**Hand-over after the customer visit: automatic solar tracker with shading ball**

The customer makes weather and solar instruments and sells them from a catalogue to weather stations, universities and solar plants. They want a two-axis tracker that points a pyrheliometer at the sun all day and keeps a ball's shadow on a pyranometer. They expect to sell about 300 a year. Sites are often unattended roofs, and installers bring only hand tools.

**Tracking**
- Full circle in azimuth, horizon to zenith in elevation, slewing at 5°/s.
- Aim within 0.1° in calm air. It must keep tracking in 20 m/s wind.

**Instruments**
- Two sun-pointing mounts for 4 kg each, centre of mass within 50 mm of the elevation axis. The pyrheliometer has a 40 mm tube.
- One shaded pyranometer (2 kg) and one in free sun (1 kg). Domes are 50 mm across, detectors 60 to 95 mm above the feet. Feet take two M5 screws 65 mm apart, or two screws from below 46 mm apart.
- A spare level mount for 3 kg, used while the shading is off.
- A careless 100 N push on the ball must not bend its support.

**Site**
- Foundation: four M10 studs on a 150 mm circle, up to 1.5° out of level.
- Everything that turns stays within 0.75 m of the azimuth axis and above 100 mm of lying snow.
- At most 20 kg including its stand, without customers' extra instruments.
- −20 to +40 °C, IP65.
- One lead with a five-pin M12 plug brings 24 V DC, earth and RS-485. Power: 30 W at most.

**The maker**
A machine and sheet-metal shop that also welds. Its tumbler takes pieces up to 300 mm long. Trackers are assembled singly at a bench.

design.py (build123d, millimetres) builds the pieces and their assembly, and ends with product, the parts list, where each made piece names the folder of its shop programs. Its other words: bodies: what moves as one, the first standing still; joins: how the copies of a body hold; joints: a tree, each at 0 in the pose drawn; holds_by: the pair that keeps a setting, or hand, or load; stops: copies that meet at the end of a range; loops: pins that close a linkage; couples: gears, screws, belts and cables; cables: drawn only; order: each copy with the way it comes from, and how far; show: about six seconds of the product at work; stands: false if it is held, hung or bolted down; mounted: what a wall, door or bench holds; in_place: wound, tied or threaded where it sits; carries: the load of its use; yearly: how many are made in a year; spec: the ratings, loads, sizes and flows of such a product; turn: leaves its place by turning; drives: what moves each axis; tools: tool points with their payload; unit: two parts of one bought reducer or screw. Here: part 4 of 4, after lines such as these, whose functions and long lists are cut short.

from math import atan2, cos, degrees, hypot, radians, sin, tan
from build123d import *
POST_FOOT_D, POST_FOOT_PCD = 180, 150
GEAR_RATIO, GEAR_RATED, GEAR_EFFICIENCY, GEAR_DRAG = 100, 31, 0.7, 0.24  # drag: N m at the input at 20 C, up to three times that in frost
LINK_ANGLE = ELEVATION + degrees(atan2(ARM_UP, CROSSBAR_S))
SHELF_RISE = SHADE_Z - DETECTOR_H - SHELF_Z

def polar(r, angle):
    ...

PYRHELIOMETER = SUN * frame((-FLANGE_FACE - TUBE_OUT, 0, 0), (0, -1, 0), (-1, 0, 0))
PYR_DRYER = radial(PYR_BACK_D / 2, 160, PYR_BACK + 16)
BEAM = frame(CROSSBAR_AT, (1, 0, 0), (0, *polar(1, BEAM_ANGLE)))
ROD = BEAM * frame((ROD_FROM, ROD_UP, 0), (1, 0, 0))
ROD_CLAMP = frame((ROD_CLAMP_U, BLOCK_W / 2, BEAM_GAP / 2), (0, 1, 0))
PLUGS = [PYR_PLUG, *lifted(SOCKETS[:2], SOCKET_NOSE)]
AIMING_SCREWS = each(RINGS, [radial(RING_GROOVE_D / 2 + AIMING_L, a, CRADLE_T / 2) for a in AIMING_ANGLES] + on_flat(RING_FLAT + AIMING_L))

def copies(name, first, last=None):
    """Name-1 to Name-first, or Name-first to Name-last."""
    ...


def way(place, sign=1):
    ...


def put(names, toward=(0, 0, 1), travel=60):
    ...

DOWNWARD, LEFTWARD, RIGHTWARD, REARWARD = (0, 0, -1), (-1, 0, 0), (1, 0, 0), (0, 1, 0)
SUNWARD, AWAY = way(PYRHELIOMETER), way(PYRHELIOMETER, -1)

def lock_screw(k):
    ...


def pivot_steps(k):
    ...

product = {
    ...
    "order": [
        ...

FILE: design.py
        {"group": "beam", "steps": [
            {"put": ["Left beam plate-1"]}, put(["Rod block-1", "Beam spacer-1"], RIGHTWARD), put("Right beam plate-1", RIGHTWARD),
            put(copies("Beam washer", 3), RIGHTWARD), put(copies("Beam screw", 3), RIGHTWARD), put("Pivot collar-1", LEFTWARD), put("Pivot collar-2", RIGHTWARD),
            put("Crossbar-1", RIGHTWARD, 120), put("Crossbar sleeve-1", LEFTWARD, 80), put("Crossbar sleeve-2", RIGHTWARD, 80)]},
        put("@beam", SUNWARD),
        *(put(c, side) for k, side in ((1, LEFTWARD), (2, RIGHTWARD)) for c in (f"Arm sleeve-{k + 4}", f"Crossbar washer-{k}", f"Crossbar screw-{k}")),
        {"group": "link", "steps": [{"put": ["Lower link-1"]}, put(["Link bush-1", "Link bush-3"], LEFTWARD), put(["Link bush-2", "Link bush-4"], RIGHTWARD),
                                    put(copies("Pivot sleeve", 2), RIGHTWARD)]},
        put("@link", (0, *polar(1, 180 - LINK_ANGLE)), 80), *pivot_steps(1), *pivot_steps(2),
        put("@ball", way(ROD)), put("Rod screw-1", way(BEAM * ROD_CLAMP), 20),

        # The rings go on once, before the rain cap; the window stays in the tube
        {"group": "pyrheliometer", "steps": [
            {"put": ["Pyrheliometer-1", "Pyrheliometer window-1"]}, put("Pyrheliometer dryer-1", way(PYRHELIOMETER * PYR_DRYER), 10),
            put("Retaining ring-2", SUNWARD, 200), put("Retaining ring-1", SUNWARD, 80), lock_screw(7), lock_screw(8), put("Pyrheliometer cap-1", SUNWARD)]},
        put("@pyrheliometer", AWAY, 200), *(put(f"Aiming screw-{k}", way(place), 14) for k, place in enumerate(AIMING_SCREWS, 1)),
        {"group": "eye", "steps": [{"put": ["Sensor head-1"]}, put("Sensor window-1", SUNWARD), put("Sensor O-ring-1", AWAY), put("Sensor board-1", AWAY),
                                   put(copies("Sensor board screw", 2), AWAY)]},
        {"group": "sun sensor", "steps": [{"put": ["Sensor body-1"]}, put("Gland-2", AWAY), put("@eye", SUNWARD), lock_screw(9), lock_screw(10)]},
        put(copies("Push screw", 3), AWAY, 15), put("@sun sensor", SUNWARD), put(copies("Sensor washer", 3), AWAY), put(copies("Sensor screw", 3), AWAY),
        *(put([f"Plug ring-{k}", f"Plug body-{k}"], way(place), 20) for k, place in enumerate(PLUGS, 1)),
    ],
    "show": [{"move": {"shelf height": SHELF_RISE}, "seconds": 0.5},
             {"move": {"azimuth": 95, "elevation": -27}, "seconds": 1.5}, {"move": {"azimuth": 0, "elevation": 45}, "seconds": 2},
             {"move": {"azimuth": -95, "elevation": -27}, "seconds": 2}, {"move": {"azimuth": 0, "elevation": 0}, "seconds": 1.5}],
    "carries": [{"on": ["Pyranometer seat-1"], "newtons": 30}, {"on": ["Rear shelf-1"], "newtons": 30},
                {"on": ["Pyrheliometer-1"], "newtons": 40}, {"on": ["Sensor bracket-1"], "newtons": 40}],
    "stands": False,
    "mounted": ["Post foot-1"],
    "spec": {"grams": 18000, "volts": 24, "watts": 30, "ip": 65, "mates": [["Motor plate-1", "NEMA 17"], ["Post foot-1", f"PCD {POST_FOOT_PCD}"]],
             "loads": [{"joint": "elevation", "newton_metres": GEAR_RATED}, {"joint": "azimuth", "newton_metres": GEAR_RATED}]},
}
